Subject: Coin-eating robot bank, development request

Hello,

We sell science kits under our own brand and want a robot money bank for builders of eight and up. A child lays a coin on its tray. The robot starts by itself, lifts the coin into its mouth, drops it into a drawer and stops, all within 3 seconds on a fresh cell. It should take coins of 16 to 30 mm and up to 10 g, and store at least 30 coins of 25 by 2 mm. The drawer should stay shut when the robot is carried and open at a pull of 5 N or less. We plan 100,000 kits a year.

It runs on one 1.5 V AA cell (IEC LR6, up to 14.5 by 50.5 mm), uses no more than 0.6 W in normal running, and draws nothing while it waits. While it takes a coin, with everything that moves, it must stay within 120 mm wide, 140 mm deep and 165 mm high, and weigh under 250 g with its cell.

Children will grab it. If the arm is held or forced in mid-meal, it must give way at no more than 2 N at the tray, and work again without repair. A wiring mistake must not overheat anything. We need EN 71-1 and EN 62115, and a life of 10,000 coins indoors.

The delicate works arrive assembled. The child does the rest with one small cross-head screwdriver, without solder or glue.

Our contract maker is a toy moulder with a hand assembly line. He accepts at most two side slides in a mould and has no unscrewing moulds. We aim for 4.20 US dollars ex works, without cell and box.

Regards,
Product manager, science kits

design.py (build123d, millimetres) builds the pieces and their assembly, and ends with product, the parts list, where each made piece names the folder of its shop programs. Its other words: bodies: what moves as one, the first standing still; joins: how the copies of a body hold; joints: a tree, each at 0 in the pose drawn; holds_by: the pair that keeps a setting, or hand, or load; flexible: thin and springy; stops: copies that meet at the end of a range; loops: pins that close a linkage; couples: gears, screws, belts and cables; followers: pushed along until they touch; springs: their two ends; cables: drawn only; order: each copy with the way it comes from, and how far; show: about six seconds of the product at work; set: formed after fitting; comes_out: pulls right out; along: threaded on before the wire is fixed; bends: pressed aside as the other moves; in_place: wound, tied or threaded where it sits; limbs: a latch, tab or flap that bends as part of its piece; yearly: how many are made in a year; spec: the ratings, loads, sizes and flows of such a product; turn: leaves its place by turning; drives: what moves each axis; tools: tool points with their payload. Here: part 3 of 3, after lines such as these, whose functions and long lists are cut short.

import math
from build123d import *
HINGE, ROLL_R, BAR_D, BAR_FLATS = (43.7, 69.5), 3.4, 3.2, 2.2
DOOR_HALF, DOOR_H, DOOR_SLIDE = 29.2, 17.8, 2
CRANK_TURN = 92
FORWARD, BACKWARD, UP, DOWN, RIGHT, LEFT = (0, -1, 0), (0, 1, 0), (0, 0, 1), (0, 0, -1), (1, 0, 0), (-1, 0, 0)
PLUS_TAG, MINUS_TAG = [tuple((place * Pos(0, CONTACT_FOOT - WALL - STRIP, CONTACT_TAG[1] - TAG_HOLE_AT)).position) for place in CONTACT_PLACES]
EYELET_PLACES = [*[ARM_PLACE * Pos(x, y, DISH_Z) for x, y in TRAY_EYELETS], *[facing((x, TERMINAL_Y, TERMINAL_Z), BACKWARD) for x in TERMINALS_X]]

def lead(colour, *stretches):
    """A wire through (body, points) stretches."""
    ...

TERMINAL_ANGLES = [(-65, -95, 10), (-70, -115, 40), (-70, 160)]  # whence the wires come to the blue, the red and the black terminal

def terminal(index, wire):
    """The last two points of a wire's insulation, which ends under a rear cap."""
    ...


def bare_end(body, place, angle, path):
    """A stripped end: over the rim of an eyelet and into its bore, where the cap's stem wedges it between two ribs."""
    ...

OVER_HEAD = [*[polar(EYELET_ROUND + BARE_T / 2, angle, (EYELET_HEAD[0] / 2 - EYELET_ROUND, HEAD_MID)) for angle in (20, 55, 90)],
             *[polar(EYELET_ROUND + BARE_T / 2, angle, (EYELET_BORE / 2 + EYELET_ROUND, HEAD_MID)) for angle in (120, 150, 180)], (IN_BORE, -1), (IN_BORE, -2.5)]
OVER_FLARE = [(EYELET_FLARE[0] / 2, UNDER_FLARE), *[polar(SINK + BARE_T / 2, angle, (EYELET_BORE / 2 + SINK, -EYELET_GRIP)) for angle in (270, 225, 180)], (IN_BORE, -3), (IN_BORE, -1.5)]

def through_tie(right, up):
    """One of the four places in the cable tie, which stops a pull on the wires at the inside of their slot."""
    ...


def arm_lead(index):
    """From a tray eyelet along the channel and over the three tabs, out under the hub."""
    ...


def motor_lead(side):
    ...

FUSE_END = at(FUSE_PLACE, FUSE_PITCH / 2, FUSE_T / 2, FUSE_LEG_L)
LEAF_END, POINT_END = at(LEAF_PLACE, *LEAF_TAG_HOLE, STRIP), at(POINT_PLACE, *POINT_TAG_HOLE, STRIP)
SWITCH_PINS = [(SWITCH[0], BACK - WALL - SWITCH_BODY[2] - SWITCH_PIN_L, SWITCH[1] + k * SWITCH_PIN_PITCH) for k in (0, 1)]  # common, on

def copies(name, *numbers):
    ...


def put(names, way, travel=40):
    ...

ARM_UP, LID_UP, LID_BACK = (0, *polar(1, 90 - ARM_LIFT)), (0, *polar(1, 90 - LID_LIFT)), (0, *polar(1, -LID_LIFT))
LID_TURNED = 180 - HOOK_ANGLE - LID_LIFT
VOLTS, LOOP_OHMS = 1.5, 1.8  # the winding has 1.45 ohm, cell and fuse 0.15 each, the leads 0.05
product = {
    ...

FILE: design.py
    # One rail: an AA cell, 1.5 V; 0.22 A running, 0.42 A at rated torque, 0.83 A at the start or stalled (1 W in the motor, 35 K).
    # There is no driver, brake or encoder. The fuse trips if the terminals are shorted, and the lips of the bay keep a reversed cell off the plus contact.
    # Cell plus - fuse - slide switch (3 A, cuts the drive) - blue terminal. From blue to the red terminal lie, side by side,
    # the coin on the tray's two eyelets (the sensor) and the hold-on switch, which closes once the arm has risen some 8 degrees.
    # Red terminal - motor - black terminal - cell minus. The leads are soldered to the tags inside the body.
    "cables": [
        lead("red", ("frame", [FUSE_END, (25.6, 20.6, 28.2), (26, 22.3, 25.8), (28, 25, 24.3), (30, 27.3, 24.2), SWITCH_PINS[0]])),
        lead("blue", ("frame", [SWITCH_PINS[1], (31, 26, 28.9), (32.8, 23.5, 29.8), (34, 22.8, 32.3), (33.6, 24.8, 34.5), (32.5, 28.3, 34.8), *through_tie(1, -1), (32.6, 42.3, 35.6), (31.2, 45.3, 40), *terminal(0, 0)])),
        lead("blue", ("frame", [POINT_END, (34.3, 18, 71.8), (34.2, 15.3, 66), (32.3, 15, 57), (28.9, 15.5, 49.5), (30.5, 19.5, 42.5), (31.9, 25, 37), *through_tie(1, 1), (31.4, 41.6, 36.6), (27, 44.8, 40), *terminal(0, 1)])),
        lead("red", ("frame", [LEAF_END, (28.2, 18.6, 47), (28.5, 21.5, 41), (30.2, 26, 36.8), *through_tie(-1, 1), (29.8, 41.4, 36.4), (26.3, 43.8, 38), (18, 44.5, 41), (8, 45.5, 43.5), *terminal(1, 0)])),
        lead("black", ("frame", [MINUS_TAG, (-30.4, 19.8, 31), (-29, 19.8, 35.5), (-26, 21.5, 38), (-20, 24, 37.8), (-8, 24.5, 37.4), (4, 24.5, 37.3), (14, 24.5, 37.3), (23, 24.5, 37.3), (27.8, 25.6, 36), (30.2, 28.3, 34.9), *through_tie(-1, -1), (29.7, 41.3, 35), (25, 43, 36.3), (12, 42.5, 38), (-10, 43.5, 39.5), (-18, 45, 42), *terminal(2, 0)])),
        lead("black", ("frame", [*motor_lead(1), (-36, 45, 56.5), *terminal(2, 1)])),
        lead("red", ("frame", [*motor_lead(-1), (-34, 42.5, 44.5), (-22, 42, 44.5), (-12, 43.5, 42.8), (-6, 45.2, 43), *terminal(1, 1)])),
        lead("blue", ("arm", arm_lead(0)), ("frame", [(45.2, 1, 49.8), (44, 11, 47), (41.8, 22, 41), (41.5, 33, 42), (40.8, 41, 48), (36, 45, 51), *terminal(0, 2)])),
        lead("red", ("arm", arm_lead(1)), ("frame", [(46.8, 1, 49.2), (45.5, 11, 46), (43.2, 22, 40), (43, 32, 42.5), (42, 39.5, 52), (37, 43.5, 58.5), (24, 44, 60), (11, 45.5, 58.5), *terminal(1, 2)])),
        *[bare_end("frame", place, -angle, OVER_HEAD) for place, angles in zip(EYELET_PLACES[2:], TERMINAL_ANGLES) for angle in angles],
        *[bare_end("arm", place, 0, OVER_FLARE) for place in EYELET_PLACES[:2]],
    ],
    "order": [
        put("Rear body-1", UP),
        {"group": "minus contact", "steps": [put("Cell contact-2", UP), put("Cell spring-1", RIGHT, 10)]},
        put("@minus contact", BACKWARD),
        put("Cell contact-1", BACKWARD),
        put(["Slide switch-1", "Switch knob-1"], FORWARD, 50),
        put("Fuse-1", FORWARD),
        # each gear goes in on its pin, whose end finds the seat
        *[step for n, gear in enumerate(("Worm wheel", "Middle gear", "Crank gear"), 1)
          for step in ({"group": f"gear {n}", "steps": [put(f"{gear}-1", UP), put(f"Gear pin-{n}", FORWARD, 15)]}, put(f"@gear {n}", FORWARD))],
        *[put(name, FORWARD) for name in ("Fixed contact-1", "Screw-14", "Switch leaf-1", "Screw-15")],
        {"put": ["Cable tie-1"], "in_place": "tied"},
        *[put(name, FORWARD) for name in ("Slider-1", "Switch cover-1")],
        put(copies("Screw", 12, 13), FORWARD),
        put("Arm shaft-1", FORWARD),
        put("Mechanism plate-1", FORWARD),
        put(copies("Screw", 8, 9, 10, 11), FORWARD),
        {"group": "motor", "steps": [put(["Motor-1", "Motor rotor-1"], UP), put("Worm-1", RIGHT, 15)]},
        put("@motor", BACKWARD),
        {"group": "motor cover", "steps": [put("Motor cover-1", UP), put(copies("Eyelet", 3, 4, 5), BACKWARD, 15)]},
        put("@motor cover", BACKWARD),
        put(copies("Screw", 5, 6), BACKWARD),
        put("Front body-1", FORWARD, 50),
        put(copies("Screw", 1, 2, 3, 4), BACKWARD, 50),
        {"group": "arm", "steps": [put("Coin arm-1", UP), put(copies("Eyelet", 1, 2), ARM_UP, 15), *[put(name, [-v for v in ARM_UP], 15) for name in copies("Cap", 1, 2)]]},
        put("@arm", ARM_UP, 60),
        {**put("Lid-1", UP, 100), "turn": {"at": [0, *HINGE], "axis": list(LEFT), "angle": LID_TURNED}},
        *[put(names, way, 20) for names, way in (("Link-1", RIGHT), ("Link-2", LEFT), (copies("Cap", 3, 5), RIGHT), (copies("Cap", 4, 6), LEFT), (copies("Cap", 7, 8, 9), BACKWARD))],
        put("Eye holder-1", LID_UP, 20),
        put(copies("Eye", 1, 2), [-v for v in LID_BACK], 15),
        put("Drawer-1", FORWARD, 55),
        put("Cell-1", BACKWARD, 30),
        {"put": ["Battery cover-1"], "path": [[0, 0, -DOOR_SLIDE], [0, 20, 0]]},
        put("Screw-7", BACKWARD, 20),
    ],
    "show": [
        {"move": {"crank": 360 - CRANK_TURN}, "seconds": 1.8, "steady": True},
        {"move": {"drawer": 35}, "seconds": 0.7},
        {"move": {"drawer": 0}, "seconds": 0.7},
        {"move": {"crank": 720}, "seconds": 3.1, "steady": True},
    ],
    # The mass is an estimate: 160 g, and 23 g for the cell.
    "spec": {"grams": 183, "volts": VOLTS, "watts": 0.6, "size": [110, None, 140]},
}
